**Background**

Racers of radio-controlled boats need a small engine for the 3.5 cc class. We want to offer a model marine glow engine that bolts into existing hulls. The owner adds flywheel, collet, exhaust header, hoses and servo. We expect to build 3,000 a year.

**Goals**

- Swept volume 3.4 to 3.5 cc, the upper figure being the class limit.
- At least 1.1 kW at 28,000 rpm.
- One servo with 90° of travel takes the engine from full power to air and fuel shut.
- Idle mixture is set separately from full-power mixture. The latter is set by hand while running, opens at least 2 turns from shut and holds under vibration.
- The owner can change piston, connecting rod and cylinder with hand tools, leaving the crankshaft in place.

**Constraints**

- Mass without flywheel: 280 g at most.
- Room: 110 mm long, 65 mm wide, 70 mm above the shaft axis with plug, 17 mm below it.
- Hull beams: 30 mm apart, tops level with the shaft axis, M3 screws on 21 mm along by 37 mm across.
- Flywheel and collet: 7 mm bore, 1/4-28 UNF nut. Glow plug: 1/4-32 UNEF.
- Exhaust header: leaves rearward, 10.5 mm bore, two M2.5 screws 22.6 mm apart across and 5.4 mm in height.
- Servo linkage: 1/16 inch clevis pin, pull up to 30 N.
- The hull is closed, with little air. A pickup can supply water at up to 1.5 bar through 4 mm hose; any water path must pass 2 mm grit. Fuel hose is 2.5 mm bore.
- Fuel is methanol, nitromethane and castor oil. Fresh and salt water splash the engine; owners oil it after a run.

We are a small engine maker with turning, milling, grinding and sheet-metal work. Outside suppliers do casting, forging, moulding, springs, heat treatment, plating and standard parts.

**Design reasoning**

**What 1.1 kW from 3.5 cc asks for**

At 28,000 rpm the shaft turns at 2,932 rad/s, so 1.1 kW is 0.375 N m. I design for 0.43 N m. A two-stroke then needs a mean pressure of 2π × 0.43 / 3.46 cc = 7.8 bar. A four-stroke needs twice that, 15.6 bar, which is too much without a blower. It is a two-stroke.

I choose bore 16.6 and stroke 16, which sweep 3.46 cc. With 17.6 × 14.3 the volume is the same, but the gas force rises 12%. With 15.7 × 18 the piston's acceleration rises by an eighth. Near square is the compromise. Taking 40 bar peak, the piston carries 216 mm² × 4 MPa = 866 N. The piston and its pin, about 5.5 g by estimate, pull the other way at top dead centre with 5.5 g × 87,700 m/s² = 480 N.

**Getting mixture in and exhaust out**

The header must leave rearward, so a carburettor on a rear valve would stand in its way. I put the intake in front, leaning 30° forward over the nose. An intake port worked by the piston is symmetrical about top dead centre: open for 199°, it would still be open 99° after it and blow mixture back. A window in a hollow crankshaft can be offset. Mine spans 115° of the journal and the port in the case 84°, which gives the 199°. Set 45° from the crankpin, it shuts 54° after top dead centre.

The crown stands level with the floors of the exhaust and side ports at bottom dead centre. An exhaust port 5 mm high is open for 152°, and side transfers 3 mm high for 117°. A third transfer in front aims upward. Clearance volume is about 395 mm³, so geometric compression is (3,463 + 395) / 395 = 9.8.

**A piston that seals without rings**

The exhaust port is 11 mm wide in a 16.6 mm bore. A ring would spring into it unless I put a bar across. So the piston has no ring, and the liner's bore tapers 1 in 500. Cold, it closes on the piston's 16.60 band at top dead centre and gives 0.03 mm of room at the bottom.

This makes expansion the main issue. With the band at 190 °C and the liner at 160 °C, an A380 piston in a brass liner would pinch by 16.6 × (21.5 × 170 − 20.5 × 140) × 10⁻⁶ = 0.013 mm. B390 has more silicon and expands by 18 instead of 21.5, which leaves 0.003. In steel the liner would pinch even that piston by 0.024. The piston is therefore B390 and the liner brass, nickel-plated for wear.

The same sum decides the cooling. Air alone won't do in a closed hull. A water jacket round the whole barrel could hold the liner near 110 °C under a 200 °C piston, and the pinch would be 0.023. So water circles only the plug in the head, and the barrel keeps fins.

**The crank train**

The rod is 29 mm between centres. The skirt reaches 9.5 below the piston pin, so that at top dead centre it still covers the exhaust port by 0.5. At bottom dead centre it then clears the 11 mm counterweight radius by 29 − 8 − 9.5 − 11 = 0.5 mm. A 28 mm rod would collide.

The crankpin is overhung, so the rod can be one piece. At 4.97 mm diameter, where its root radius ends, it sees 866 × 1.8 / 12.05 = 129 MPa in bending. I use 16MnCr5, case-hardened except on the thread. The rod is 7075-T6; its narrowest shank, 4.2 × 3 mm, carries 69 MPa. Fatigue at the crankpin's root, the shaft's window and the rod still has to be worked out. A bronze bush runs on the crankpin.

The bearings are a sealed stainless 607 at the nose and a 6901 behind. With centres 27.5 apart and the crankpin 13.5 beyond, the rear one takes 866 × 41 / 27.5 = 1,290 N. The front bearing locates the shaft, which slides in the rear one. Between them the journal runs with 0.03 mm of radial clearance and seals by oil film.

For servicing, piston and rod must leave upward. With the liner out, the piston can move 1.67 rearward in the case. The rod slides on along its pin to about 4.2 in all, and it needs 4.0 to leave the crankpin. That is why the pocket between the piston's bosses is 9.6 wide for a 4 mm rod. The rear cover's spigot normally stops this movement, 0.4 mm behind the rod.

**One lever for air and fuel**

A butterfly would need a second linkage to trim the fuel. A turning barrel can also move along its axis. A slanted groove on a fixed guide screw shifts it 0.94 mm in 85°, and a sleeve inside it slides over the fuel jet. The 6.5 mm throat shuts at 81°. The sleeve has its own thread, which sets the idle mixture.

The needle has a 0.35 mm pitch and 18 clicks a turn from a spring finger. Its tip leaves the seat after 4.3 turns, and its O-ring stays in the bore for 5.

The carburettor's spigot is gripped by two scalloped sleeves drawn together by one screw. A flange would fix its angle; this lets the owner turn it to suit the linkage.

**Making 3,000 a year**

Crankcase, rear cover and carburettor body are die-cast in A380, which suits fins and hollows at this volume and keeps the mass down. The piston is die-cast in B390, whose hard silicon calls for diamond-tipped tools. Both ask for draft and for stock on the machined seats. Bearing seats are bored 0.1% under size and at that size stay tight to about 110 °C. Head and head cover are turned from 6061. Crankshaft and piston pin are turned, hardened and ground. Nozzle, needle, holder, nipples, rotor and sleeves come from bar, with thread reliefs. Lever arm, ratchet and gaskets are cut from sheet or strip; clips and rotor spring are coiled. Bearings, all screws but the guide screw, O-rings, washers, liner pin and plug are bought. O-rings in fuel are EPDM and those in water FKM.

Assembly starts with both bearings in the heated case and the shaft drawn in from the rear. Rod and piston, joined on the bench, go down from above and forward onto the crankpin. Liner, rear cover, head, nipples, water seals, head cover and plug follow. Six long screws clamp cover, head, gasket and liner flange together; at 40 bar each carries about 146 N of gas force. The carburettor is built separately and clamped last.

**Check against the brief**

- Swept volume: met, 3.46 cc in 3.4 to 3.5.
- Power: to be tested.
- Servo travel: met for air, shut at 81° with the stop at 85°. Fuel shut is missed: at the designed idle setting the sleeve covers the jet by only 0.09 mm, with 0.03 mm of clearance round the nozzle. That gap leaks even over a covered jet, so a closer fit must be worked out. Opening the idle setting by more than a quarter turn leaves the jet partly uncovered, a miss that shares its cure with the idle setting below.
- Mixture: 2 turns met. Idle has its own setting, but screwing it in by more than a seventh of a turn starts to cover the jet at full throttle, so separate setting is missed outside a narrow range: the shift exceeds the 0.8 mm jet by only 0.94 − 0.8 = 0.14 mm, or 0.4 turn. The rotor's groove must be steeper, by an amount to be worked out from the idle range that running trials ask for; this may take more pull and set the lever further out. Setting by hand while running and holding under vibration to be tested.
- Servicing: not shown. With head, liner and rear cover off, the rod passes the crankpin by only about 0.2 mm, which casting and machining tolerances can use up, so the piston's pocket must be wider.
- Mass: I allowed 230 g and the estimate has grown to about 250 g. Inside 280 g, to be weighed.
- Room: met. 98 long of 110, 58 wide of 65 with the needle 5 turns out, 62.5 of 70 above the axis and 15 of 17 below.
- Beams, flywheel, plug, header, clevis and hoses: met. The case is 29.6 wide between the beams, the shaft 6.97, the lever's holes 1.65 and the barbs 4.8 and 3.2; threads, header bore and screw spacings are drawn as asked.
- Grit: met, the narrowest water passage is 2.3 mm. Tightness at 1.5 bar to be tested.
- Closed hull: cooling isn't shown. The 190 °C and 160 °C are assumed; the heat flow, and how warm the bearing seats get, have to be worked out.
- Linkage pull of 30 N, fuel and salt water: to be tested.

Weak spots that stay open:

- The piston still pinches by 0.003 mm when hot, so the engine must be run in rich. The band's size has to be reworked from measured temperatures.
- The pin clips are strained 0.3 × (1/4.2 − 1/4.8 mm) = 0.9% on the way in and may take some set. Their free size must allow for it.
- The ratchet finger is strained by an estimated 0.55% on each click, and its band holds by friction alone. The finger's life has to be worked out, and the band needs a catch.
- Crankshaft and piston pin are bare steel and depend on the owner's oil. If salt-water trials show rust, they need plating.

The model that follows still lacks the steeper groove, the closer fit round the nozzle, the wider piston pocket and the ratchet band's catch, which holds up its release.

design.py (build123d, millimetres) builds the pieces and their assembly, and ends with product, the parts list, where each made piece names the folder of its shop programs. Its other words: bodies: what moves as one, the first standing still; joins: how the copies of a body hold; joints: a tree, each at 0 in the pose drawn; holds_by: the pair that keeps a setting, or hand, or load; stops: copies that meet at the end of a range; loops: pins that close a linkage; springs: their two ends; order: each copy with the way it comes from, and how far; show: about six seconds of the product at work; stands: false if it is held, hung or bolted down; mounted: what a wall, door or bench holds; comes_out: pulls right out; bends: pressed aside as the other moves; part_of: the larger machine; yearly: how many are made in a year; spec: the ratings, loads, sizes and flows of such a product; aside: pushed off its place meanwhile. Part 1 of 2:

FILE: design.py
"""Model marine glow engine: a 3.46 cc two-stroke with a front rotary valve and a water-cooled head."""
from math import asin, atan, cos, degrees, radians, sin, tan

from build123d import *


# The engine's origin is where the shaft axis (x, rearward) meets the cylinder axis (z).
# Profiles of turned shapes are lists of (diameter, place along the axis).
PLAY, PRESS, THREAD_RELIEF, LEAD_IN = 0.03, 0.02, 1.1, 0.25
SCREW_D, SCREW_PITCH, SCREW_CLEAR = 2.5, 0.45, 2.7
FINE_D, VALVE_SCREW, FINE_PITCH = 3, 3.5, 0.35  # threads of the needle and the mixture valve
GRUB_D, GRUB_PITCH = 2, 0.4
GLAND_D, GLAND_ROOT, GLAND_W, GLAND_LAND = 4, 2.5, 1.3, 3.9  # for O-rings 2.5 x 1

# Crank train
BORE, THROW, ROD_L = 16.6, 8, 29
CRANK_ANGLE = 20  # before top dead centre; piston and rod then lift straight out
CRANKPIN_D, CRANKPIN_R, PIN_D, PIN_BORE, PIN_L, PIN_FLOOR = 5, 0.5, 4.5, 3, 14, 1.5
BUSH_D, BUSH_CHAMFER, BUSH_LEAD, OIL_GROOVE_D, OIL_GROOVE_W = 6, 0.3, 0.15, 5.7, 0.8
BUSH_BORE = CRANKPIN_D + PRESS  # reamed over size before it is pressed in, which closes it by 0.01
ROD_W, SHANK_W, SHANK_L, BIG_END_D, SMALL_END_D, OIL_D, OIL_ANGLE = 4, 3, 20, 8.5, 7.3, 1, 135
SHANK = [(2.6, 0), (2, ROD_L), (-2, ROD_L), (-2.6, 0)]
CROWN, SEAL_BAND, SKIRT, SKIRT_BORE, BOSS_Z = 7, 4.5, -9.5, 14.8, -7  # crown and bosses reach 1.5 d from the pin's axis
POCKET_W, POCKET_L, POCKET_R, POCKET_TOP = 9.6, 13.2, 3, 5  # the rod slides in it far enough to leave the crankpin
ARCH_R, ARCH_Z = 6, -12.5
CLIP_X, CLIP_WIRE, CLIP_GROOVE_D, CLIP_GROOVE_W, CLIP_FREE_D, CLIP_WRAP = 7.3, 0.3, 4.8, 0.5, 5.1, 300
PICK_D, PICK_Z, PICK_DEPTH = 1.5, -2.6, 1.4  # a notch by which each clip is picked out
WEB_D, WEB_FRONT, WEB_BACK, CRANKPIN_END = 22, -9, -2.3, ROD_W / 2
WEB_FLANK, WEB_FLANK_R = [(2.6, 12.5), (8.2, -1), (14, -2.5)], 3.2
JOURNAL_D, PASSAGE_D, PASSAGE_END = 12, 8.5, -33
WINDOW_X, WINDOW_L, WINDOW_FLOOR, WINDOW_R, WINDOW_LEAD = -29.6, 6.4, 3.2, 0.5, 45

# Shaft end and bearings (bore, outside, width, outside of the inner ring)
SHAFT_D, SHAFT_TIP, SHAFT_STEP, CENTRE_D = 7, -70.5, -59, 2.8
SHAFT_THREAD, SHAFT_PITCH = 6.35, 25.4 / 28  # 1/4-28 UNF
SHAFT_RELIEF = 1.6  # a groove where the thread runs out
FRONT_BEARING, BEARING_SEAL_D, NOSE_X, REAR_X = (7, 19, 6, 10.8), 16.4, -44, 17
REAR_BEARING, CHAMBER_X = (12, 24, 6, 15.8), -10.5
FRONT_SEAT_X, REAR_SEAT_X = NOSE_X + FRONT_BEARING[2], CHAMBER_X - REAR_BEARING[2]
SHRINK_FIT = 0.999  # N7 seats for bearings 607 and 6901, which stay tight up to 110 C
FRONT_SEAT_D, REAR_SEAT_D = FRONT_BEARING[1] * SHRINK_FIT, REAR_BEARING[1] * SHRINK_FIT
RING_FIT, END_PLAY = 0.005, 0.1  # the shaft is k5 in the front bearing, which locates it, and slides (h5) in the rear one

# Crankcase
CASE_D, AXIS_H, BEAM_GAP, DRAFT = 31, 15, 29.6, 1.5
CASE_PROFILE = [(22.5, NOSE_X), (24.5, -43.2), (26, -35), (18.4, -34.5), (20.4, -19), (30, -18.3), (30, -12.6),
                (CASE_D, -12.3), (CASE_D, REAR_X)]
CHAMBER_D, RELIEF, FRONT_RELIEF_D, REAR_RELIEF_D = 25, 0.5, 15, 19
LUG_L, LUG_SPAN, LUG_T, LUG_R, MOUNT_D, MOUNT_GRID = 30, 45, 5.5, 1.5, 3.3, (21, 37)
RIB_T, RIB_PLAN = 2.4, [(-35.5, 11.2), (-14, 16)]
KEEL_W, KEEL = 9, [(-35.5, -6), (-35.5, -12.2), (-17.5, -14.4), (-17.5, -6)]
GUSSET_T, GUSSET = 2.5, [(-13, 12), (-15, 12), (-17.6, 25), (-13, 25)]
DECK_Z, BARREL_D, WAIST_D, PASSAGE_WALL = 45.5, 31, 25, 2.2
PANEL_FRONT, PANEL_BACKS, PANEL_Y = -4.5, (10, 7), 15.6
FIN_TOP, FIN_PITCH, FIN_T, FIN_DRAFT, FIN_R = 44.7, 2.8, 1.3, 0.5, 3
FIN_ROWS = [(3, (18.3, 18.3), (15.4, 15.4), (15.4, 15.4)),  # count, half length and width, front and rear corner
            (5, (18.3, 18.3), (15.4, 15.4), (17.3, 16.4)),
            (3, (16.3, 15), (13.7, 13.7), (14, 14))]
WAIST_Z = FIN_TOP - 7 * FIN_PITCH
COVER_GRID, EAR_R, EAR_X = 23, 2.8, 8.5
COVER_TAP, HEAD_TAP, EXHAUST_TAP = 5.8, 7.5, 5
EXHAUST_X, EXHAUST_Z, EXHAUST_D, EXHAUST_BORE = 19.5, 29.5, 14, 10.5
EXHAUST_SCREWS = [(-11.3, EXHAUST_Z - 2.7), (11.3, EXHAUST_Z + 2.7)]
PASSAGE_CUTTER, PASSAGE_TOP = 12, 31.5
PASSAGES = [(0, 7, 5.5), (0, -7, 5.5), (-6, 0, 14)]  # x, y and floor of the transfer passages
INTAKE_X, INTAKE_LEAN, INTAKE_TOP, INTAKE_DS = -20.3, 30, 24.5, (18.4, 15.4)
SPIGOT_D, SPIGOT_L, SEAL_SEAT_D, SEAL_SEAT_H = 11, 8, 13.6, 0.8
INTAKE_PORT, INTAKE_SLOT, INTAKE_PORT_X = 8, 4.4, -30
CORING, CORING_Z, CORING_END = (6.4, 4), 9.6, -26  # pockets above and below the journal
CLAMP_AT, CLAMP_BOSS_D, CLAMP_BOSS_L = (7.3, 19.6), 7.6, 17
SLEEVE_D, SLEEVE_IN, SLEEVE_OUT = 5, 0.5, 8
SCALLOP_R, WEDGE = 6, radians(16)
SCALLOP_X = -CLAMP_AT[0] - (SCALLOP_R - (SPIGOT_D - PLAY) / 2) * cos(WEDGE)
SCALLOP_Z = -(SCALLOP_R - (SPIGOT_D - PLAY) / 2) * sin(WEDGE)

# Liner and rear cover
LINER_D, LINER_FOOT, LINER_TOP, FLANGE_D, FLANGE_T, HEAD_GASKET_T = 20, 16, 45.7, 22.4, 2, 0.3
PORT_FLOOR, PORT_R, NICKEL = 28, 1.4, 0.01
TAPER, PINCH_Z = 1 / 500, THROW + ROD_L + SEAL_BAND  # the cold bore closes on the piston's sealing band at top dead centre
MOUTH_D, MOUTH_L = 18.6, 1.6  # leads the piston in
DOWEL_X, DOWEL_D, DOWEL_L, NOTCH_W = 11.2, 1, 4, 1.3  # keeps the ports in line
PORTS = [(0, 11, 5, 0, 0), (90, 9, 3, -25, 0), (180, 8, 3, 0, 40), (270, 9, 3, 25, 0)]  # angle from the rear, width, height, sweep, rise
GASKET_T, COVER_T, COVER_D, COVER_DEPTH, COVER_WALL, COVER_FLAT = 0.5, 2.5, CHAMBER_D - 2 * PLAY, 15.1, 2, 11

# Head
HEAD_D, HEAD_Z, SEAM_Z, TOP_Z = 36, LINER_TOP + HEAD_GASKET_T, 55.5, 59.5
HEAD_SCREW_R, HEAD_SCREW_SINK, HEAD_SCREW_SEAT_D = 13.25, 2.6, 4.8
WELL_D, WELL_MOUTH, PLUG_SEAT_Z, WASHER_T = 12.4, 15.2, 53, 0.5
PLUG_THREAD, PLUG_PITCH, PLUG_REACH, PLUG_AF = 6.35, 25.4 / 32, 5.5, 8  # 1/4-32 UNEF
SQUISH_Z, DOME_D, DOME_H, DOME_R = 44.5, 11, 3.5, 4
CHANNEL_DS, CHANNEL_Z, WATER_SEAL_DS = (16, 21), 49, (14, 23)  # seats for O-rings 14 x 1 and 21 x 1
WATER_Z, WATER_SEAT_X, WATER_SEAT_D, WATER_TAP = 51.5, 17.3, 7.4, 5.8
WATER_NIPPLE = dict(thread=4, pitch=0.5, reach=5.3, af=6, hexagon=2, stem=3.6, neck=6.4, barb=4.8, tip=4, length=9.8, bore=2.3)
FUEL_NIPPLE = dict(thread=3, pitch=0.5, reach=3.4, af=4.5, hexagon=1.2, stem=2.5, neck=2.9, barb=3.2, tip=2.6, length=5.3, bore=1.3)
WATER_THREAD, FUEL_THREAD = [(n["thread"], n["pitch"]) for n in (WATER_NIPPLE, FUEL_NIPPLE)]

# Carburettor: z up the throat, y along the rotor
CARB_H, CARB_L, CARB_WS = 12.5, 16.5, (15, 13)
STACK_D, STACK_TOP, STACK_BORE, RIM_D, RIM_H, COLLAR_D, COLLAR_H = 11.2, 13.5, 8.6, 10.4, 0.8, 13, 0.6
THROAT_D, ROTOR_D, ROTOR_FLOOR = 6.5, 10, -7.5
BOSS_DS, BOSS_END, PAD_W, PAD_END, PAD_TOP, WEB_T = (9.6, 7.6), 14.8, 4.4, 13, 5.3, 1.2
FUEL_Y, FUEL_SPLAY, FUEL_SEAT, FUEL_BOSS_D = -10.3, 15, 6.3, 5.4
FUEL_TAP, FUEL_DRILL = 3.7, 4.5
GUIDE_Y, GUIDE_LEAN, GUIDE_SEAT, GUIDE_SEAT_D, GUIDE_HEAD_D, GUIDE_HEAD_H = 5.5, 50, 8.8, 6, 4.5, 2.2
GUIDE_BOSS_X, GUIDE_BOSS_DS = 5.9, (5.4, 5.1)
SLOT_W, SLOT_DEPTH = 1, 1
GUIDE_TIP, GUIDE_PIN_D, THROTTLE_SWING, THROTTLE_LEAD = 4, 1.9, 85, 4
GROOVE_W, GROOVE_SLANT, GROOVE_FLOOR = 2.1, 8.7, 2.28  # a straight cut whose floor stops the guide screw
ROTOR_NOSE, ROTOR_SHOULDER, STUB_D, STUB_END, STUB_GLAND = -5.2, 9.6, 6.5, 15.6, 9
STUB_FLAT, STUB_FLAT_W = 2.9, 3  # under the lever's set screw
SPRING_D, SPRING_WIRE, SPRING_FREE, SPRING_SEAT, SPRING_SEAT_D, NOZZLE_HOLE = 6.5, 0.5, 6.5, -3.8, 7, 2.8
VALVE_MOUTH, VALVE_D, VALVE_DEPTH, VALVE_GLAND = 0.45, 2.8, 3.6, 10.6
HUB_D, HUB_END, HUB_LIP_D, HUB_LIP_H, GRUB_Y, GRUB_ANGLE = 10.5, 14, 9.3, 0.4, 12, 5
HUB_NECK_D, HUB_FLATS = 8.5, 7.7  # the flats drive the arm
ARM_T, ARM_RING_D, ARM_W, ARM_L, ARM_HOLES, ARM_ANGLE = 1, 12, 3.2, 14, (9.9, 12.4), 74
ARM_HOLE_D = 1.65  # for a 1/16 inch clevis pin
ARM_KNEE, ARM_SET, ARM_BEND_R = 6.8, 1.9, 1.5  # the joggle is as deep as its radii need
HOLDER_AF, HEX_CORNERS = 8, 8.6  # for an 8 mm spanner: the first stock hexagon that covers the sealing washer
HEX_START, HEX_END, HOLDER_D, HOLDER_END = BOSS_END + WASHER_T, 16.7, 5, 22.7
HOLDER_THREAD, HOLDER_PITCH, HOLDER_START, HOLDER_GLAND = 5, 0.5, 11.6, 18
FUEL_FLOOR, HOLDER_TAP = 10, 4  # the fuel chamber lies between nozzle and holder
NOZZLE_D, NOZZLE_BORE, NOZZLE_TIP, JET_D, SEAT_Z = 2, 1, -1.6, 0.8, 7.5
NOZZLE_FIT_D, NOZZLE_MOUTH, NOZZLE_HEAD_D, NOZZLE_END, NOZZLE_SLOT = 3, 2, 3.8, 10.9, 0.4
KNURL_D, KNURL_COUNT, KNURL_DEPTH, KNURLS, NEEDLE_GLAND, NEEDLE_TURNS = 5.4, 18, 0.4, [(23.4, 26.8), (30.4, 33.4)], 19.4, 2.5
NECK_D, CABLE_D, CABLE_DEPTH = 3, 1.2, 4
NEEDLE_THREAD, VALVE_THREAD, GUIDE_THREAD = (13.7, 17.7), (4, 8.6), (5.1, 7.7)  # from, to
RATCHET_T, RATCHET_BEND_R, RATCHET_BAND, BAND_END, RATCHET_ANGLE = 0.25, 1.5, 4, 20.8, 45
WING_R, WING_WRAP, WING_TAIL = 2.3, 95, 0.4  # curled closer than the holder's tube, which they clasp
FINGER_ROOT, FINGER_W, FINGER_L, FINGER_KNEES, FINGER_RISE, FINGER_DIP = 1.2, 2, 6.3, (0.6, 1.85), 18, 4
CLICK_L, CLICK_W, CLICK_H, CLICK_X = 2, 0.45, 0.25, 2.7  # the rib that drops into the knurl, from the second knee
SHOULDER = 2 * degrees(atan(FINGER_ROOT / (HOLDER_D - 2 * RATCHET_BEND_R)))  # turns each wing onto the tube

INTAKE = Pos(INTAKE_X, 0, 0) * Rot(0, -INTAKE_LEAN, 0)
CLAMP = INTAKE * Pos(CLAMP_AT[0], 0, CLAMP_AT[1])
FUEL = Pos(0, FUEL_Y, 0) * Rot(0, 0, -FUEL_SPLAY) * Rot(0, 90, 0) * Pos(0, 0, FUEL_SEAT)
GUIDE = Pos(0, GUIDE_Y, 0) * Rot(0, GUIDE_LEAN, 0)
GROOVE = Pos(0, GUIDE_Y + THROTTLE_LEAD * THROTTLE_SWING / 720, 0) * Rot(0, GUIDE_LEAN + THROTTLE_SWING / 2, 0) * Rot(0, 0, GROOVE_SLANT)
LEVER_FLAT = Rot(0, GRUB_ANGLE, 0) * Pos(0, GRUB_Y, STUB_FLAT)
HEAD_SCREWS = PolarLocations(HEAD_SCREW_R, 6, start_angle=30, rotate=False)
COVER_SCREWS = GridLocations(COVER_GRID, COVER_GRID, 2, 2)
MOUNT_HOLES = GridLocations(*MOUNT_GRID, 2, 2)
UP, DOWN = (Align.CENTER, Align.CENTER, Align.MIN), (Align.CENTER, Align.CENTER, Align.MAX)
TO_X, TO_Y = Plane.YZ, Plane.ZX  # planes whose z is the piece's x and y


def half_section(profile, plane=Plane.XY):
    """Half section of a turned shape about the plane's z, closed along the axis."""
    with BuildSketch(plane * Plane.XZ.location) as half:
        Polygon((0, profile[0][1]), *[(d / 2, z) for d, z in profile], (0, profile[-1][1]), align=None)
    return half.sketch


def threaded(d, root, start, end):
    """Profile of an outside thread: chamfer, crest and relief."""
    return [(root, start), (d, start + (d - root) / 2), (d, end), (root, end), (root, end + THREAD_RELIEF)]


def bore(d, depth):
    Cylinder(d / 2, depth, align=DOWN, mode=Mode.SUBTRACT)


def lead_in(d):
    """A chamfer that lets an O-ring into a bore."""
    Cone(d / 2, d / 2 + LEAD_IN, LEAD_IN, align=DOWN, mode=Mode.SUBTRACT)


def tapped(d, pitch, depth):
    """A blind thread; the drill goes three pitches deeper."""
    bore(d, depth)
    bore(d - pitch, depth + 3 * pitch)


def hexagon_corners(af, z):
    """The cut that turns a hexagon's corners off at 30 degrees."""
    return [(1.2 * af, z - 0.06 * af), (af - 0.02, z)]


def hexagon(af, z0, z1):
    with BuildPart() as nut:
        with BuildSketch(Plane.XY.offset(z0)):
            RegularPolygon(af / 2, 6, major_radius=False)
        extrude(amount=z1 - z0)
        revolve(half_section([(1.2 * af, z0), *hexagon_corners(af, z1)]), Axis.Z, mode=Mode.INTERSECT)
    return nut.part


def knurl(d, count, depth, z0, z1):
    """The V-grooves of a straight knurl."""
    with BuildPart(mode=Mode.PRIVATE) as grooves:
        with BuildSketch(Plane.XY.offset(z0)), PolarLocations(d / 2, count):
            RegularPolygon(depth, 4)
        extrude(amount=z1 - z0)
    return grooves.part


def both_sides(points):
    return [*points, *[(x, -y) for x, y in points[::-1]]]


def make_fin(half, front, rear):
    """A bowed square that thins toward both sides for the die."""
    with BuildPart() as fin:
        with BuildSketch() as plan:
            with BuildLine():
                corners = [(-front[0], -front[1]), (rear[0], -rear[1]), rear, (-front[0], front[1])]
                for k, middle in enumerate([(0, -half[1]), (half[0], 0), (0, half[1]), (-half[0], 0)]):
                    ThreePointArc(corners[k], middle, corners[(k + 1) % 4])
            make_face()
            fillet(plan.vertices(), FIN_R)
        extrude(amount=FIN_T, both=True)
        with BuildSketch(Plane.YZ):
            tip = FIN_T / 2 - HEAD_D * tan(radians(FIN_DRAFT))
            Polygon(*both_sides([(HEAD_D, tip), (0, FIN_T / 2), (-HEAD_D, tip)]), align=None)
        extrude(amount=HEAD_D, both=True, mode=Mode.INTERSECT)
    return fin.part


def ears():
    """Two bars across the rear of the case that carry the cover screws."""
    with BuildSketch() as bars:
        with PolarLocations(COVER_GRID / 2, 2, start_angle=90):
            Polygon((0, -COVER_GRID / 2), (0.2, 0), (0, COVER_GRID / 2), (-2, 0), align=None)
        offset(amount=EAR_R)
    return bars.sketch


def cover_outline():
    with BuildSketch() as outline:
        Circle(CASE_D / 2)
        Rectangle(BEAM_GAP, CASE_D + 1, mode=Mode.INTERSECT)  # flats for the beams
        add(ears())
        split(bisect_by=Plane.XZ.offset(AXIS_H), keep=Keep.BOTTOM)
    return outline.sketch


def exhaust_outline():
    with BuildSketch() as outline:
        with Locations((0, EXHAUST_Z)):
            Circle(EXHAUST_D / 2)
        with Locations(*EXHAUST_SCREWS):
            Circle(EAR_R)
        make_hull()
    return outline.sketch


def lug_outline():
    with BuildSketch() as plan:
        x, y, lean = LUG_L / 2, LUG_SPAN / 2, LUG_SPAN / 2 * tan(radians(DRAFT))
        Polygon((x + lean, 0), (x, y), (-x, y), (-x - lean, 0), (-x, -y), (x, -y), align=None)
        fillet([v for v in plan.vertices() if abs(v.Y) > 1], LUG_R)
    return plan.sketch


def case_body():
    """The outside of the crankcase, drafted for a die that parts on y = 0."""
    with BuildPart() as body:
        with BuildSketch() as half:
            Polygon((NOSE_X, 0), *[(x, d / 2) for d, x in CASE_PROFILE], (REAR_X, 0), align=None)
            fillet(half.vertices().filter_by_position(Axis.X, -36, -18), 1)
        revolve(axis=Axis.X)
        with BuildPart() as bars:
            extrude(TO_X.offset(EAR_X) * ears(), REAR_X - EAR_X, dir=(1, 0, 0))
            fillet(bars.edges().group_by(Axis.X)[0], EAR_R - 0.5)
        # barrel with the walls of the transfer passages, side panels and fins
        with BuildSketch(Plane.XY.offset(LUG_T / 2)):
            Circle(WAIST_D / 2)
            with Locations(*[(x, y) for x, y, _ in PASSAGES]):
                Circle(PASSAGE_CUTTER / 2 + PASSAGE_WALL)
        extrude(amount=WAIST_Z - LUG_T / 2)
        revolve(half_section([(BARREL_D, WAIST_Z), (BARREL_D, DECK_Z)]), Axis.Z)
        for z, back in zip((1, WAIST_Z), PANEL_BACKS):
            with BuildSketch(Plane.XY.offset(z)):
                with BuildLine():
                    side = ThreePointArc((PANEL_FRONT, PANEL_Y), (2, PANEL_Y - 0.1), (back, PANEL_Y - 0.9))
                    Polyline(side @ 1, (back + 0.5, 0), (back, 0.9 - PANEL_Y))
                    Polyline(side @ 0, (PANEL_FRONT - 0.5, 0), (PANEL_FRONT, -PANEL_Y))
                    mirror(side, Plane.XZ)
                make_face()
        loft()
        z = FIN_TOP
        for count, *outline in FIN_ROWS:
            with Locations(*[(0, 0, z - k * FIN_PITCH) for k in range(count)]):
                add(make_fin(*outline))
            z -= count * FIN_PITCH
        extrude(TO_X.offset(LUG_T) * exhaust_outline(), EXHAUST_X - LUG_T, dir=(1, 0, 0))
        with BuildPart():
            extrude(lug_outline(), 2 * LUG_T, dir=(0, 0, 1))
            for side in (1, -1):
                split(bisect_by=Plane(Pos(0, side * MOUNT_GRID[1] / 2, LUG_T) * Rot(-side * DRAFT, 0, 0)), keep=Keep.BOTTOM)
        # ribs
        for x, y in RIB_PLAN:
            with BuildSketch(TO_X.offset(x)):
                lean = y * tan(radians(DRAFT))
                Polygon((y, 0.2), (y, 0.2 + RIB_T), (0, 0.2 + RIB_T + lean), (-y, 0.2 + RIB_T), (-y, 0.2), (0, 0.2 - lean), align=None)
        loft()
        for outline, width in ((KEEL, KEEL_W), (GUSSET, GUSSET_T)):
            with BuildSketch(Plane.XZ):
                Polygon(*outline, align=None)
            extrude(amount=width / 2, both=True, taper=2 * DRAFT)
        # intake boss and the boss for its clamp
        with Locations(INTAKE):
            Cone(INTAKE_DS[0] / 2, INTAKE_DS[1] / 2, INTAKE_TOP, align=UP)
        with Locations(CLAMP * Rot(90, 0, 0), CLAMP * Rot(-90, 0, 0)):
            Cone(CLAMP_BOSS_D / 2 + 0.25, CLAMP_BOSS_D / 2, CLAMP_BOSS_L / 2, align=UP)
    return body.part


def intake_port():
    """The cast slot from the carburettor's seat down to the shaft."""
    with BuildPart() as port:
        with BuildSketch(Plane.XY.offset(WINDOW_FLOOR)), Locations((INTAKE_PORT_X, 0)):
            SlotOverall(INTAKE_PORT, INTAKE_SLOT, rotation=90)
        extrude(amount=INTAKE_TOP, taper=-FIN_DRAFT)
    return port.part

def coring():
    """Two blind pockets that take the heavy places out of the nose."""
    with BuildPart() as pockets:
        with BuildSketch(TO_X.offset(REAR_SEAT_X + RELIEF)), GridLocations(0, 2 * CORING_Z, 1, 2):
            SlotOverall(*CORING)
        extrude(amount=CORING_END - REAR_SEAT_X - RELIEF, taper=DRAFT)
    return pockets.part

def make_crankcase():
    with BuildPart() as case:
        add(case_body())
        add([intake_port(), coring()], mode=Mode.SUBTRACT)
        revolve(half_section([(FRONT_SEAT_D, NOSE_X), (FRONT_SEAT_D, FRONT_SEAT_X), (FRONT_RELIEF_D, FRONT_SEAT_X),
                         (FRONT_RELIEF_D, FRONT_SEAT_X + RELIEF), (JOURNAL_D + PLAY, FRONT_SEAT_X + RELIEF),
                         (JOURNAL_D + PLAY, REAR_SEAT_X - RELIEF), (REAR_RELIEF_D, REAR_SEAT_X - RELIEF), (REAR_RELIEF_D, REAR_SEAT_X),
                         (REAR_SEAT_D, REAR_SEAT_X), (REAR_SEAT_D, CHAMBER_X), (CHAMBER_D, CHAMBER_X), (CHAMBER_D, REAR_X)], TO_X),
                Axis.X, mode=Mode.SUBTRACT)
        with Locations((0, 0, DECK_Z)):
            bore(LINER_D, DECK_Z)
            bore(FLANGE_D + 0.1, DECK_Z - LINER_TOP + FLANGE_T)
            with Locations(*HEAD_SCREWS):
                tapped(SCREW_D, SCREW_PITCH, HEAD_TAP)
            with Locations((DOWEL_X, 0)):
                bore(DOWEL_D, DOWEL_L + 0.5)
        for x, y, floor in PASSAGES:
            with Locations((x, y, PASSAGE_TOP)):
                bore(PASSAGE_CUTTER, PASSAGE_TOP - floor)
        with Locations(TO_X.offset(REAR_X)), Locations(*COVER_SCREWS):
            tapped(SCREW_D, SCREW_PITCH, COVER_TAP)
        with Locations(TO_X.offset(EXHAUST_X)):
            with Locations(*EXHAUST_SCREWS):
                tapped(SCREW_D, SCREW_PITCH, EXHAUST_TAP)
            with Locations((0, EXHAUST_Z)):
                bore(EXHAUST_BORE, EXHAUST_X)
        with Locations(INTAKE * Pos(0, 0, INTAKE_TOP)):
            bore(SEAL_SEAT_D, SEAL_SEAT_H)
            bore(SPIGOT_D, SPIGOT_L + 1)
        with Locations(*[CLAMP * Rot(angle, 0, 0) * Pos(0, 0, CLAMP_BOSS_L / 2) for angle in (90, -90)]):
            bore(SLEEVE_D, CLAMP_BOSS_L)
            lead_in(SLEEVE_D)
        with Locations((0, 0, LUG_T + 1)), Locations(*MOUNT_HOLES):
            bore(MOUNT_D, LUG_T + 1)
        with GridLocations(0, BEAM_GAP + LUG_T, 1, 2):  # flats for the beams
            Box(2 * LUG_L, LUG_T, 2 * LUG_T, align=DOWN, mode=Mode.SUBTRACT)
        split(bisect_by=Plane.XY.offset(-AXIS_H))
    return case.part


SHAFT_PROFILE = [(5.2, SHAFT_TIP), (SHAFT_THREAD, SHAFT_TIP + 0.6), (SHAFT_THREAD, SHAFT_STEP - SHAFT_RELIEF), (5.2, SHAFT_STEP - SHAFT_RELIEF),
                 (5.2, SHAFT_STEP), (SHAFT_THREAD, SHAFT_STEP), (SHAFT_D - PLAY, SHAFT_STEP + 0.3), (SHAFT_D - PLAY, NOSE_X),
                 (SHAFT_D + RING_FIT, NOSE_X), (SHAFT_D + RING_FIT, FRONT_SEAT_X), (10, FRONT_SEAT_X), (JOURNAL_D - PLAY, FRONT_SEAT_X + 1),
                 (JOURNAL_D - PLAY, REAR_SEAT_X - RELIEF), (JOURNAL_D - RING_FIT, REAR_SEAT_X - RELIEF), (JOURNAL_D - RING_FIT, CHAMBER_X + END_PLAY),
                 (14, CHAMBER_X + END_PLAY), (14, WEB_FRONT), (WEB_D, WEB_FRONT), (WEB_D, WEB_BACK)]


def make_crankshaft():
    """Along z, with the crankpin on +y."""
    with BuildPart() as shaft:
        revolve(half_section(SHAFT_PROFILE), Axis.Z)
        with BuildSketch(Plane.XY.offset(WEB_FRONT)):  # what is left is the counterweight
            with BuildLine():
                FilletPolyline(*WEB_FLANK, radius=WEB_FLANK_R)
                Polyline(WEB_FLANK[2], (WEB_D, WEB_D), WEB_FLANK[0])
            make_face()
            mirror(about=Plane.YZ)
        extrude(amount=WEB_BACK - WEB_FRONT, mode=Mode.SUBTRACT)
        with Locations((0, THROW, WEB_BACK)):
            Cylinder((CRANKPIN_D - PLAY) / 2, CRANKPIN_END - WEB_BACK, align=UP)
        fillet(shaft.edges(Select.LAST).filter_by(GeomType.CIRCLE).sort_by(Axis.Z)[0], CRANKPIN_R)
        with Locations((0, 0, WEB_BACK)):
            bore(PASSAGE_D, WEB_BACK - PASSAGE_END)
        with BuildSketch(Plane.YZ.rotated((0, 0, -WINDOW_LEAD))), Locations((WINDOW_FLOOR + JOURNAL_D / 2, WINDOW_X)):
            RectangleRounded(JOURNAL_D, WINDOW_L, WINDOW_R)
        extrude(amount=JOURNAL_D, both=True, mode=Mode.SUBTRACT)
        with Locations((0, 0, SHAFT_TIP)):
            Cone(CENTRE_D / 2, 0, CENTRE_D / 2 / tan(radians(30)), align=UP, mode=Mode.SUBTRACT)
    return shaft.part


def rod_outline():
    with BuildSketch() as outline:
        Polygon(*SHANK, align=None)
        Circle(BIG_END_D / 2)
        with Locations((0, ROD_L)):
            Circle(SMALL_END_D / 2)
        fillet([v for v in outline.vertices() if 1 < v.Y < ROD_L - 1], 4)
    return outline.sketch


OIL_HOLES = [Rot(0, 0, OIL_ANGLE) * TO_Y.offset(BIG_END_D / 2).location, TO_Y.offset(ROD_L + SMALL_END_D / 2).location]


def make_rod():
    with BuildPart() as rod:
        extrude(rod_outline(), ROD_W / 2, both=True)
        with Locations(*[(0, ROD_L / 2, side * (SHANK_W + ROD_W) / 2) for side in (1, -1)]):
            Box(BIG_END_D, SHANK_L, ROD_W, mode=Mode.SUBTRACT)
        Hole(BUSH_D / 2)
        with Locations((0, ROD_L)):
            Hole(PIN_D / 2)
        with Locations(*OIL_HOLES):
            bore(OIL_D, SMALL_END_D / 2)
    return rod.part


def make_ring(inside, outside, height):
    with BuildPart() as ring:
        Cylinder(outside / 2, height, align=UP)
        Hole(inside / 2)
    return ring.part


BUSH_PROFILE = [(BUSH_D + PRESS, 0), (BUSH_D + PRESS, ROD_W - BUSH_LEAD), (BUSH_D + PRESS - 2 * BUSH_LEAD, ROD_W)]
BUSH_INSIDE = [(BUSH_BORE + 2 * BUSH_CHAMFER, 0), (BUSH_BORE, BUSH_CHAMFER), (BUSH_BORE, ROD_W)]


def make_bush():
    """The chamfer clears the crankpin's root; the groove joins the oil holes however the bush is turned."""
    with BuildPart() as bush:
        revolve(half_section(BUSH_PROFILE), Axis.Z)
        revolve(half_section(BUSH_INSIDE), Axis.Z, mode=Mode.SUBTRACT)
        with Locations((0, 0, (ROD_W - OIL_GROOVE_W) / 2)):
            add(make_ring(OIL_GROOVE_D, BIG_END_D, OIL_GROOVE_W), mode=Mode.SUBTRACT)
        with Locations(Pos(0, 0, ROD_W / 2) * OIL_HOLES[0]):
            bore(OIL_D, BIG_END_D / 2)
    return bush.part


def make_piston_pin():
    """Shut at one end, so that it can't join the front port to the exhaust."""
    with BuildPart() as pin:
        Cylinder((PIN_D - PLAY) / 2, PIN_L, align=UP)
        with Locations((0, 0, PIN_L)):
            bore(PIN_BORE, PIN_L - PIN_FLOOR)
    return pin.part


PISTON_PROFILE = [(BORE - 0.02, SKIRT), (BORE, SEAL_BAND), (BORE - 0.04, CROWN)]  # the hot crown has more room
PICK_NOTCHES = [Rot(0, 0, angle) * TO_X.location * Pos(0, PICK_Z, BORE / 2) for angle in (0, 180)]


def piston_hollow():
    """The cast inside of the skirt and the pocket between the pin's bosses."""
    with BuildPart() as hollow:
        with BuildSketch(Plane.XY.offset(SKIRT - 1)):
            Circle(SKIRT_BORE / 2)
        extrude(amount=BOSS_Z - SKIRT + 1, taper=DRAFT)
        with BuildSketch(Plane.XY.offset(BOSS_Z)):
            RectangleRounded(POCKET_W, POCKET_L, POCKET_R)
        extrude(amount=POCKET_TOP - BOSS_Z, taper=DRAFT)
        fillet(hollow.edges().group_by(Axis.Z)[-1], 1)
    return hollow.part


def make_piston():
    """The origin lies on the pin."""
    with BuildPart() as piston:
        revolve(half_section(PISTON_PROFILE), Axis.Z)
        add(piston_hollow(), mode=Mode.SUBTRACT)
        with Locations(*PICK_NOTCHES):
            bore(PICK_D, PICK_DEPTH)
            with Locations((0, 0, -PICK_DEPTH)):
                Cone(0, PICK_D / 2, 0.3 * PICK_D, align=DOWN, mode=Mode.SUBTRACT)
        with Locations(TO_Y * Pos(ARCH_Z, 0)):  # arches in the skirt feed the transfer passages
            Hole(ARCH_R)
        with Locations(TO_X):
            Hole(PIN_D / 2)
            with Locations((0, 0, CLIP_X), (0, 0, -CLIP_X)):
                Cylinder(CLIP_GROOVE_D / 2, CLIP_GROOVE_W, mode=Mode.SUBTRACT)
    return piston.part


def make_clip():
    """As it sits, sprung down from its free size into the groove."""
    with BuildPart() as clip:
        with BuildSketch(Plane.XZ), Locations(((CLIP_GROOVE_D - CLIP_WIRE) / 2, 0)):
            Circle(CLIP_WIRE / 2)
        revolve(axis=Axis.Z, revolution_arc=CLIP_WRAP)
    return clip.part


LINER_OUTSIDE = LINER_D - PLAY - 2 * NICKEL  # outside and bore are drawn before plating
LINER_BORE = [(BORE + 2 * NICKEL + TAPER * (PINCH_Z - z), z) for z in (LINER_FOOT + MOUTH_L, LINER_TOP)]
LINER_PROFILE = [(LINER_D - 0.6, LINER_FOOT), (LINER_OUTSIDE, LINER_FOOT + 0.5), (LINER_OUTSIDE, LINER_TOP - FLANGE_T),
                 (FLANGE_D, LINER_TOP - FLANGE_T), (FLANGE_D, LINER_TOP)]


def port_place(angle, width, height, sweep, rise):
    """The middle of a port's mouth, with x pointing out. The transfers aim away from the exhaust and the front port aims up."""
    chord = BORE / 2 * cos(asin(width / BORE / cos(radians(sweep))))
    return Rot(0, 0, angle) * Pos(chord, 0, PORT_FLOOR + height / 2) * Rot(0, 0, sweep) * Rot(0, rise, 0)


def make_liner():
    with BuildPart() as liner:
        revolve(half_section(LINER_PROFILE), Axis.Z)
        revolve(half_section([(MOUTH_D, LINER_FOOT), *LINER_BORE]), Axis.Z, mode=Mode.SUBTRACT)
        with BuildSketch(Plane.XY.offset(LINER_TOP)), Locations((DOWEL_X + 1, 0)):
            SlotCenterToCenter(2, NOTCH_W)
        extrude(amount=-FLANGE_T, mode=Mode.SUBTRACT)
        for port in PORTS:
            with BuildSketch(port_place(*port) * TO_X.location):
                RectangleRounded(*port[1:3], PORT_R)
            extrude(amount=BORE / 3, both=True, mode=Mode.SUBTRACT)
    return liner.part


def make_head_gasket():
    return make_ring(BORE + 0.1, FLANGE_D, HEAD_GASKET_T)


HEAD_PROFILE = [(BORE - 0.05, SQUISH_Z), (BORE - 0.05, HEAD_Z), (HEAD_D, HEAD_Z), (HEAD_D, SEAM_Z)]
WATER_SEATS = [Rot(0, 0, angle) * Pos(WATER_SEAT_X, 0, WATER_Z) * Rot(0, 90, 0) for angle in (0, 180)]


def dome():
    """The wall of the combustion chamber, as radius and height."""
    return RadiusArc((DOME_D / 2, SQUISH_Z), (PLUG_THREAD / 2, SQUISH_Z + DOME_H), -DOME_R).edge()


def make_head():
    with BuildPart() as head:
        revolve(half_section(HEAD_PROFILE), Axis.Z)
        with BuildSketch(Plane.XZ):
            with BuildLine():
                wall = dome()
                Polyline(wall @ 1, (0, SQUISH_Z + DOME_H), (0, SQUISH_Z), wall @ 0)
            make_face()
        revolve(axis=Axis.Z, mode=Mode.SUBTRACT)
        with Locations((0, 0, SEAM_Z)):
            CounterBoreHole(PLUG_THREAD / 2, WELL_D / 2, SEAM_Z - PLUG_SEAT_Z)
            with Locations(*HEAD_SCREWS):
                Hole(SCREW_CLEAR / 2)
        with Locations((0, 0, CHANNEL_Z)):
            add(make_ring(*CHANNEL_DS, SEAM_Z - CHANNEL_Z), mode=Mode.SUBTRACT)
        with Locations((0, 0, SEAM_Z - SEAL_SEAT_H)):
            add(make_ring(*WATER_SEAL_DS, SEAL_SEAT_H), mode=Mode.SUBTRACT)
        with Locations(*WATER_SEATS):
            Cylinder(WATER_SEAT_D / 2, 2, align=UP, mode=Mode.SUBTRACT)
            bore(WATER_NIPPLE["thread"], WATER_TAP)
            bore(WATER_NIPPLE["thread"] - WATER_NIPPLE["pitch"], WATER_SEAT_X - CHANNEL_DS[1] / 2 + 0.5)
    return head.part


CAP_PROFILE = [(HEAD_D, SEAM_Z), (HEAD_D, TOP_Z - 1.2), (HEAD_D - 3.6, TOP_Z)]
CAP_BORE = [(WELL_D, SEAM_Z), (WELL_D, TOP_Z - 2), (WELL_MOUTH, TOP_Z)]


def make_head_cover():
    with BuildPart() as cap:
        revolve(half_section(CAP_PROFILE), Axis.Z)
        revolve(half_section(CAP_BORE), Axis.Z, mode=Mode.SUBTRACT)
        with Locations((0, 0, TOP_Z)), Locations(*HEAD_SCREWS):
            CounterBoreHole(SCREW_CLEAR / 2, HEAD_SCREW_SEAT_D / 2, HEAD_SCREW_SINK)
    return cap.part


def nipple_profile(thread, pitch, reach, af, hexagon, stem, neck, barb, tip, length, bore):
    return [*threaded(thread, thread - 1.4 * pitch, -reach, -THREAD_RELIEF), (stem, 0), (stem, neck), (barb, neck), (barb, neck + 0.5), (tip, length)]


def make_nipple(sizes):
    with BuildPart() as nipple:
        revolve(half_section(nipple_profile(**sizes)), Axis.Z)
        add(hexagon(sizes["af"], 0, sizes["hexagon"]))
        Hole(sizes["bore"] / 2)
    return nipple.part


def make_water_nipple():
    return make_nipple(WATER_NIPPLE)


def make_fuel_nipple():
    return make_nipple(FUEL_NIPPLE)


def cover_hollow():
    with BuildPart() as hollow:
        with BuildSketch(Plane.XY.offset(COVER_T)):
            Circle(CHAMBER_D / 2 - COVER_WALL)
            split(bisect_by=Plane.XZ.offset(1 - COVER_FLAT), keep=Keep.TOP)
        extrude(amount=COVER_WALL - COVER_DEPTH - COVER_T, taper=2 * DRAFT)
        fillet(hollow.faces().sort_by(Axis.Z)[0].edges(), 1)
    return hollow.part


def cover_body(stock=0):
    """Along z, with the joint face on z = 0 and the piston's flat toward +y."""
    with BuildPart() as cover:
        with BuildSketch(Plane.XY.offset(-stock)):
            add(cover_outline())
        extrude(amount=COVER_T + stock)
        revolve(half_section([(COVER_D + 1.5 * stock, -COVER_DEPTH - stock), (COVER_D + 3.5 * stock, -stock)]), Axis.Z)
        with Locations((0, COVER_FLAT + EAR_R, -COVER_DEPTH / 2)):
            Box(CHAMBER_D, 2 * EAR_R, COVER_DEPTH, rotation=(-DRAFT, 0, 0), align=DOWN, mode=Mode.SUBTRACT)
        add(cover_hollow(), mode=Mode.SUBTRACT)
    return cover.part


def make_rear_cover():
    with BuildPart() as cover:
        add(cover_body())
        with Locations(*COVER_SCREWS):
            Hole(SCREW_CLEAR / 2)
    return cover.part


def make_cover_gasket():
    with BuildPart() as gasket:
        with BuildSketch():
            add(cover_outline())
            Circle(CHAMBER_D / 2, mode=Mode.SUBTRACT)
            with Locations(*COVER_SCREWS):
                Circle(SCREW_CLEAR / 2, mode=Mode.SUBTRACT)
        extrude(amount=GASKET_T)
    return gasket.part


def carb_body():
    """The outside of the carburettor, drafted for a die that parts on z = 0."""
    with BuildPart() as body:
        for z, lean in ((-CARB_H / 2, 0.1), (0, 0), (CARB_H / 2, 0.1)):
            with BuildSketch(Plane.XY.offset(z)):
                with BuildLine():
                    x, y = CARB_WS[1] / 2 - lean, CARB_L / 2 - lean
                    ThreePointArc((x, -y), (CARB_WS[0] / 2 - lean, 0), (x, y))
                    Line((x, y), (-x, y))
                    ThreePointArc((-x, y), (lean - CARB_WS[0] / 2, 0), (-x, -y))
                    Line((-x, -y), (x, -y))
                make_face()
        loft(ruled=True)
        revolve(half_section([(COLLAR_D, CARB_H / 2), (COLLAR_D - 0.4, CARB_H / 2 + COLLAR_H), (STACK_D + 0.3, CARB_H / 2 + COLLAR_H),
                         (STACK_D, STACK_TOP - RIM_H), (RIM_D, STACK_TOP)]), Axis.Z)
        with Locations((GUIDE_BOSS_X, GUIDE_Y)):
            Cone(GUIDE_BOSS_DS[0] / 2, GUIDE_BOSS_DS[1] / 2, CARB_H / 2 + COLLAR_H, align=UP)
        # needle boss with its pad, two webs and the fuel boss
        revolve(half_section([(BOSS_DS[1], -BOSS_END), (BOSS_DS[0], 0.5 - CARB_L / 2)], TO_Y), Axis.Y)
        with BuildSketch(), Locations((0, -CARB_L / 2)):
            SlotOverall(2 * PAD_END - CARB_L, PAD_W, rotation=90)
        extrude(amount=PAD_TOP, taper=DRAFT)
        for plane in (Plane.XY, Plane.XY.rotated((0, -90, 0))):
            with BuildSketch(plane):
                Polygon((0, -PAD_END), (-3.8, -PAD_END), (-6, 0.3 - CARB_L / 2), (0, 0.3 - CARB_L / 2), align=None)
            extrude(amount=WEB_T / 2, both=True)
        with Locations(FUEL):
            Cylinder(FUEL_BOSS_D / 2, FUEL_SEAT, align=DOWN)
    return body.part


SPIGOT_FOOT = -CARB_H / 2 - SPIGOT_L
SPIGOT_PROFILE = [(SPIGOT_D - 0.6, SPIGOT_FOOT), (SPIGOT_D - PLAY, SPIGOT_FOOT + 0.3), (SPIGOT_D - PLAY, -CARB_H / 2)]
VENTURI = [(INTAKE_PORT, SPIGOT_FOOT), (THROAT_D, -CARB_H / 2), (THROAT_D, STACK_TOP - 6), (STACK_BORE - 0.4, STACK_TOP - 4), (STACK_BORE, STACK_TOP)]

def make_carb_body():
    with BuildPart() as body:
        add(carb_body())
        revolve(half_section(SPIGOT_PROFILE), Axis.Z)
        revolve(half_section(VENTURI), Axis.Z, mode=Mode.SUBTRACT)
        with Locations(TO_Y.offset(CARB_L / 2)):
            bore(ROTOR_D, CARB_L / 2 - ROTOR_FLOOR)
        with Locations(Plane.XZ.offset(BOSS_END)):
            bore(HOLDER_THREAD, HOLDER_TAP)
            bore(HOLDER_THREAD - HOLDER_PITCH, BOSS_END - FUEL_FLOOR)
            bore(NOZZLE_FIT_D, BOSS_END)
        with Locations(FUEL):
            bore(FUEL_NIPPLE["thread"], FUEL_TAP)
            bore(FUEL_NIPPLE["thread"] - FUEL_NIPPLE["pitch"], FUEL_DRILL)
        with Locations(GUIDE * Pos(0, 0, GUIDE_SEAT)):
            Cylinder(GUIDE_SEAT_D / 2, 2 * GUIDE_HEAD_H, align=UP, mode=Mode.SUBTRACT)
            bore(SCREW_D, GUIDE_SEAT)
    return body.part


ROTOR_PROFILE = [(ROTOR_D - 0.6, ROTOR_NOSE), (ROTOR_D - PLAY, ROTOR_NOSE + 0.3), (ROTOR_D - PLAY, ROTOR_SHOULDER),
                 (STUB_D - PLAY, ROTOR_SHOULDER), (STUB_D - PLAY, STUB_END - 0.2), (STUB_D - 0.4, STUB_END)]


def make_rotor():
    """Along y, as it lies in the body at full throttle."""
    with BuildPart() as rotor:
        revolve(half_section(ROTOR_PROFILE, TO_Y), Axis.Y)
        Hole(THROAT_D / 2)
        with Locations(TO_Y.offset(STUB_END)):
            bore(GLAND_D, STUB_END - STUB_GLAND)
            lead_in(GLAND_D)
            bore(VALVE_SCREW, STUB_END)
        with Locations(Plane.XZ.offset(-ROTOR_NOSE)):
            bore(SPRING_SEAT_D, SPRING_SEAT - ROTOR_NOSE)
            bore(NOZZLE_HOLE, -ROTOR_NOSE)
        with Locations(GROOVE * Pos(0, 0, GROOVE_FLOOR)):
            Box(2 * ROTOR_D, GROOVE_W, ROTOR_D, align=UP, mode=Mode.SUBTRACT)
        with Locations(LEVER_FLAT):
            Box(STUB_D, STUB_FLAT_W, STUB_D, align=UP, mode=Mode.SUBTRACT)
    return rotor.part


def gland(z):
    return [(GLAND_LAND, z), (GLAND_ROOT, z), (GLAND_ROOT, z + GLAND_W), (GLAND_LAND, z + GLAND_W)]


VALVE_PROFILE = [(VALVE_D, VALVE_MOUTH), *threaded(VALVE_SCREW, VALVE_D, *VALVE_THREAD), (GLAND_LAND, VALVE_THREAD[1] + THREAD_RELIEF),
                 *gland(VALVE_GLAND), (GLAND_LAND, STUB_END)]


def make_mixture_valve():
    """A sleeve on the nozzle that covers the jet as the throttle shuts."""
    with BuildPart() as valve:
        revolve(half_section(VALVE_PROFILE), Axis.Z)
        with Locations((0, 0, VALVE_MOUTH + VALVE_DEPTH)):
            bore(NOZZLE_D, VALVE_DEPTH)
        with Locations((0, 0, STUB_END)):
            Box(GLAND_D, SLOT_W, SLOT_DEPTH, align=DOWN, mode=Mode.SUBTRACT)
    return valve.part


GUIDE_TOP = GUIDE_SEAT + GUIDE_HEAD_H
GUIDE_PROFILE = [(GUIDE_PIN_D, GUIDE_TIP), *threaded(SCREW_D, GUIDE_PIN_D, *GUIDE_THREAD),
                 (GUIDE_HEAD_D, GUIDE_SEAT), (GUIDE_HEAD_D, GUIDE_TOP - 0.4), (GUIDE_HEAD_D - 0.8, GUIDE_TOP)]


def make_guide_screw():
    with BuildPart() as screw:
        revolve(half_section(GUIDE_PROFILE), Axis.Z)
        with Locations((0, 0, GUIDE_TOP)):
            Box(2 * GUIDE_HEAD_D, SLOT_W, SLOT_DEPTH, align=DOWN, mode=Mode.SUBTRACT)
    return screw.part


def neck_outline():
    with BuildSketch() as neck:
        Circle(HUB_NECK_D / 2)
        Rectangle(HUB_FLATS, HUB_D, mode=Mode.INTERSECT)
    return neck.sketch


def hub_blank(neck):
    with BuildPart() as hub:
        revolve(half_section([(HUB_D, ROTOR_SHOULDER), (HUB_D, HUB_END)]), Axis.Z)
        extrude(Pos(0, 0, HUB_END) * neck_outline(), neck)
        Hole(STUB_D / 2)
        with Locations(TO_X * Pos(0, GRUB_Y, HUB_D / 2)):
            bore(SCREW_D, HUB_D / 2)
    return hub.part


def make_lever_hub():
    """The neck's end is staked over the arm."""
    with BuildPart() as hub:
        add(hub_blank(ARM_T))
        with Locations((0, 0, HUB_END + ARM_T)):
            add(make_ring(STUB_D, HUB_LIP_D, HUB_LIP_H))
    return hub.part


def arm_hole():
    return Rot(0, 0, GRUB_ANGLE - ARM_ANGLE) * neck_outline()


def make_lever_arm():
    with BuildPart() as arm:
        with BuildSketch(Plane.XZ):
            with BuildLine():
                low, high = ARM_T / 2, ARM_T / 2 + ARM_SET
                FilletPolyline((-ARM_L, low), (ARM_KNEE, low), (ARM_KNEE + ARM_SET, high), (ARM_L, high), radius=ARM_BEND_R + ARM_T / 2)
                offset(amount=ARM_T / 2)
            make_face()
        extrude(amount=ARM_L, both=True)
        with BuildSketch():
            Circle(ARM_RING_D / 2)
            SlotOverall(ARM_L, ARM_W, align=(Align.MIN, Align.CENTER))
            add(arm_hole(), mode=Mode.SUBTRACT)
            with Locations(*[(x, 0) for x in ARM_HOLES]):
                Circle(ARM_HOLE_D / 2, mode=Mode.SUBTRACT)
        extrude(amount=ARM_L, both=True, mode=Mode.INTERSECT)
    return arm.part


NOZZLE_PROFILE = [(NOZZLE_D - 0.4, NOZZLE_TIP), (NOZZLE_D - 2 * PLAY, NOZZLE_TIP + 0.2), (NOZZLE_D - 2 * PLAY, 5), (NOZZLE_FIT_D - 0.2, 5.7),
                  (NOZZLE_FIT_D - 0.2, SEAT_Z - 0.4), (NOZZLE_FIT_D + PRESS, SEAT_Z), (NOZZLE_FIT_D + PRESS, FUEL_FLOOR),
                  (NOZZLE_HEAD_D, FUEL_FLOOR), (NOZZLE_HEAD_D, NOZZLE_END)]
JET = Plane.XZ.offset(NOZZLE_D / 2).location


def make_nozzle():
    """Along z from the middle of the throat. The press holds it by the slot, so that the one jet faces downstream."""
    with BuildPart() as nozzle:
        revolve(half_section(NOZZLE_PROFILE), Axis.Z)
        Hole(NOZZLE_BORE / 2)
        with Locations((0, 0, NOZZLE_END)):
            bore(NOZZLE_MOUTH, NOZZLE_END - SEAT_Z)
            Box(2 * NOZZLE_HEAD_D, SLOT_W, NOZZLE_SLOT, align=DOWN, mode=Mode.SUBTRACT)
        with Locations(JET):
            bore(JET_D, NOZZLE_D / 2)
    return nozzle.part


HOLDER_NOSE = threaded(HOLDER_THREAD, 4.3, HOLDER_START, HEX_START - THREAD_RELIEF)
HOLDER_TUBE = [(HEX_CORNERS, HEX_START), (HEX_CORNERS, HEX_END - 0.2), (HOLDER_AF - 0.1, HEX_END), (HOLDER_D, HEX_END),
               (HOLDER_D, HOLDER_END - 0.15), (HOLDER_D - 0.2, HOLDER_END)]


def make_needle_holder():
    """In the nozzle's coordinates."""
    with BuildPart() as holder:
        revolve(half_section([*HOLDER_NOSE, *HOLDER_TUBE]), Axis.Z)
        with BuildSketch():
            RegularPolygon(HOLDER_AF / 2, 6, major_radius=False)
        extrude(amount=HOLDER_END, mode=Mode.INTERSECT)
        with Locations((0, 0, HOLDER_END)):
            Hole(FINE_D / 2)
            bore(GLAND_D, HOLDER_END - HOLDER_GLAND)
            lead_in(GLAND_D)
    return holder.part


def knob(z0, z1):
    return [(KNURL_D - 0.6, z0), (KNURL_D, z0 + 0.3), (KNURL_D, z1 - 0.3), (KNURL_D - 0.6, z1)]


NEEDLE_PROFILE = [(0.6, SEAT_Z - 1.5), (1.4, SEAT_Z + 1.5), (1.4, NEEDLE_THREAD[0]), *threaded(FINE_D, 2.5, *NEEDLE_THREAD),
                  (GLAND_LAND, NEEDLE_THREAD[1] + THREAD_RELIEF), *gland(NEEDLE_GLAND), (GLAND_LAND, KNURLS[0][0]), *knob(*KNURLS[0]), (NECK_D, KNURLS[0][1]),
                  (NECK_D, KNURLS[1][0]), *knob(*KNURLS[1])]
NEEDLE_END, KNOB_Z = KNURLS[1][1], sum(KNURLS[1]) / 2


def make_needle():
    """In the nozzle's coordinates, screwed home on its seat."""
    with BuildPart() as needle:
        revolve(half_section(NEEDLE_PROFILE), Axis.Z)
        add(knurl(KNURL_D, KNURL_COUNT, KNURL_DEPTH, KNURLS[0][0], NEEDLE_END), mode=Mode.SUBTRACT)
        with Locations((0, 0, NEEDLE_END)):  # takes an extension cable
            bore(CABLE_D, CABLE_DEPTH)
        with Locations(TO_X * Pos(0, KNOB_Z, KNURL_D / 2)):
            bore(GRUB_D, KNURL_D / 2 + 0.3)
            bore(GRUB_D - GRUB_PITCH, KNURL_D / 2 + 1)
    return needle.part


def finger_plan(length):
    return both_sides([(0, FINGER_ROOT / 2), (FINGER_KNEES[1] + 0.5, FINGER_ROOT / 2), (FINGER_KNEES[1] + 1.2, FINGER_W / 2), (length, FINGER_W / 2)])


def make_ratchet():
    """A sprung band along x whose finger clicks in the knurl; the origin is under the finger's root."""
    middle = RATCHET_T / 2
    knee = Pos(FINGER_KNEES[1], 0, middle + (FINGER_KNEES[1] - FINGER_KNEES[0]) * tan(radians(FINGER_RISE))) * Rot(0, FINGER_DIP, 0)
    tip = (knee * Pos(FINGER_L, 0, 0)).position
    with BuildPart() as ratchet:
        with BuildSketch(Plane.XZ):
            with BuildLine():
                FilletPolyline((0, middle), (FINGER_KNEES[0], middle), (knee.position.X, knee.position.Z), (tip.X, tip.Z), radius=RATCHET_BEND_R + middle)
            trace(line_width=RATCHET_T)
        extrude(amount=FINGER_W, both=True)
        with BuildSketch() as plan:
            Polygon(*finger_plan(FINGER_L), align=None)
            fillet(plan.vertices().group_by(Axis.X)[-1], 0.5)
        extrude(amount=FINGER_L, both=True, mode=Mode.INTERSECT)
        for z, mode in ((-middle, Mode.ADD), (middle, Mode.SUBTRACT)):  # the embossed rib
            with BuildSketch(Plane(knee * Pos(CLICK_X, 0, z) * Rot(180, 0, 0))):
                Rectangle(CLICK_L + 2 * CLICK_H, CLICK_W + 2 * CLICK_H)
            extrude(amount=CLICK_H, taper=45, mode=mode)
        with BuildSketch(Plane.YZ):
            with BuildLine():
                root = Line((0, middle), (FINGER_ROOT / 2, middle))
                shoulder = JernArc(root @ 1, root % 1, RATCHET_BEND_R + middle, -SHOULDER)
                flank = PolarLine(shoulder @ 1, FINGER_ROOT / 2, -SHOULDER)
                wing = JernArc(flank @ 1, flank % 1, WING_R + middle, -WING_WRAP)
                PolarLine(wing @ 1, WING_TAIL, -SHOULDER - WING_WRAP)
            trace(line_width=RATCHET_T)
            mirror(about=Plane.YZ)
        extrude(amount=RATCHET_BAND, dir=(-1, 0, 0))
    return ratchet.part


SLEEVE_PROFILE = [(SLEEVE_D - 2 * PLAY, SLEEVE_IN), (SLEEVE_D - 2 * PLAY, SLEEVE_OUT - 0.2), (SLEEVE_D - 0.5, SLEEVE_OUT)]


def make_sleeve(hole):
    """Along z from the middle of the boss; the scallop faces -x."""
    with BuildPart() as sleeve:
        revolve(half_section(SLEEVE_PROFILE), Axis.Z)
        Hole(hole / 2)
        with Locations(TO_Y * Pos(SCALLOP_Z, SCALLOP_X)):
            Hole(SCALLOP_R)
    return sleeve.part


def make_plain_sleeve():
    return make_sleeve(SCREW_CLEAR)


def make_tapped_sleeve():
    return make_sleeve(SCREW_D)


def make_rotor_spring():
    return make_ring(SPRING_D - 2 * SPRING_WIRE, SPRING_D, SPRING_SEAT - ROTOR_FLOOR)


def make_cap_screw(length, knurled=False):
    with BuildPart() as screw:
        revolve(half_section([(1.9, -length), (SCREW_D, 0.3 - length), (SCREW_D, 0), (4.5, 0), (4.5, 2.3), (4.1, 2.5)]), Axis.Z)
        with BuildSketch(Plane.XY.offset(2.5)):
            RegularPolygon(1, 6, major_radius=False)
        extrude(amount=-1.4, mode=Mode.SUBTRACT)
        if knurled:
            add(knurl(4.5, 18, 0.12, 0.2, 2.5), mode=Mode.SUBTRACT)
    return screw.part
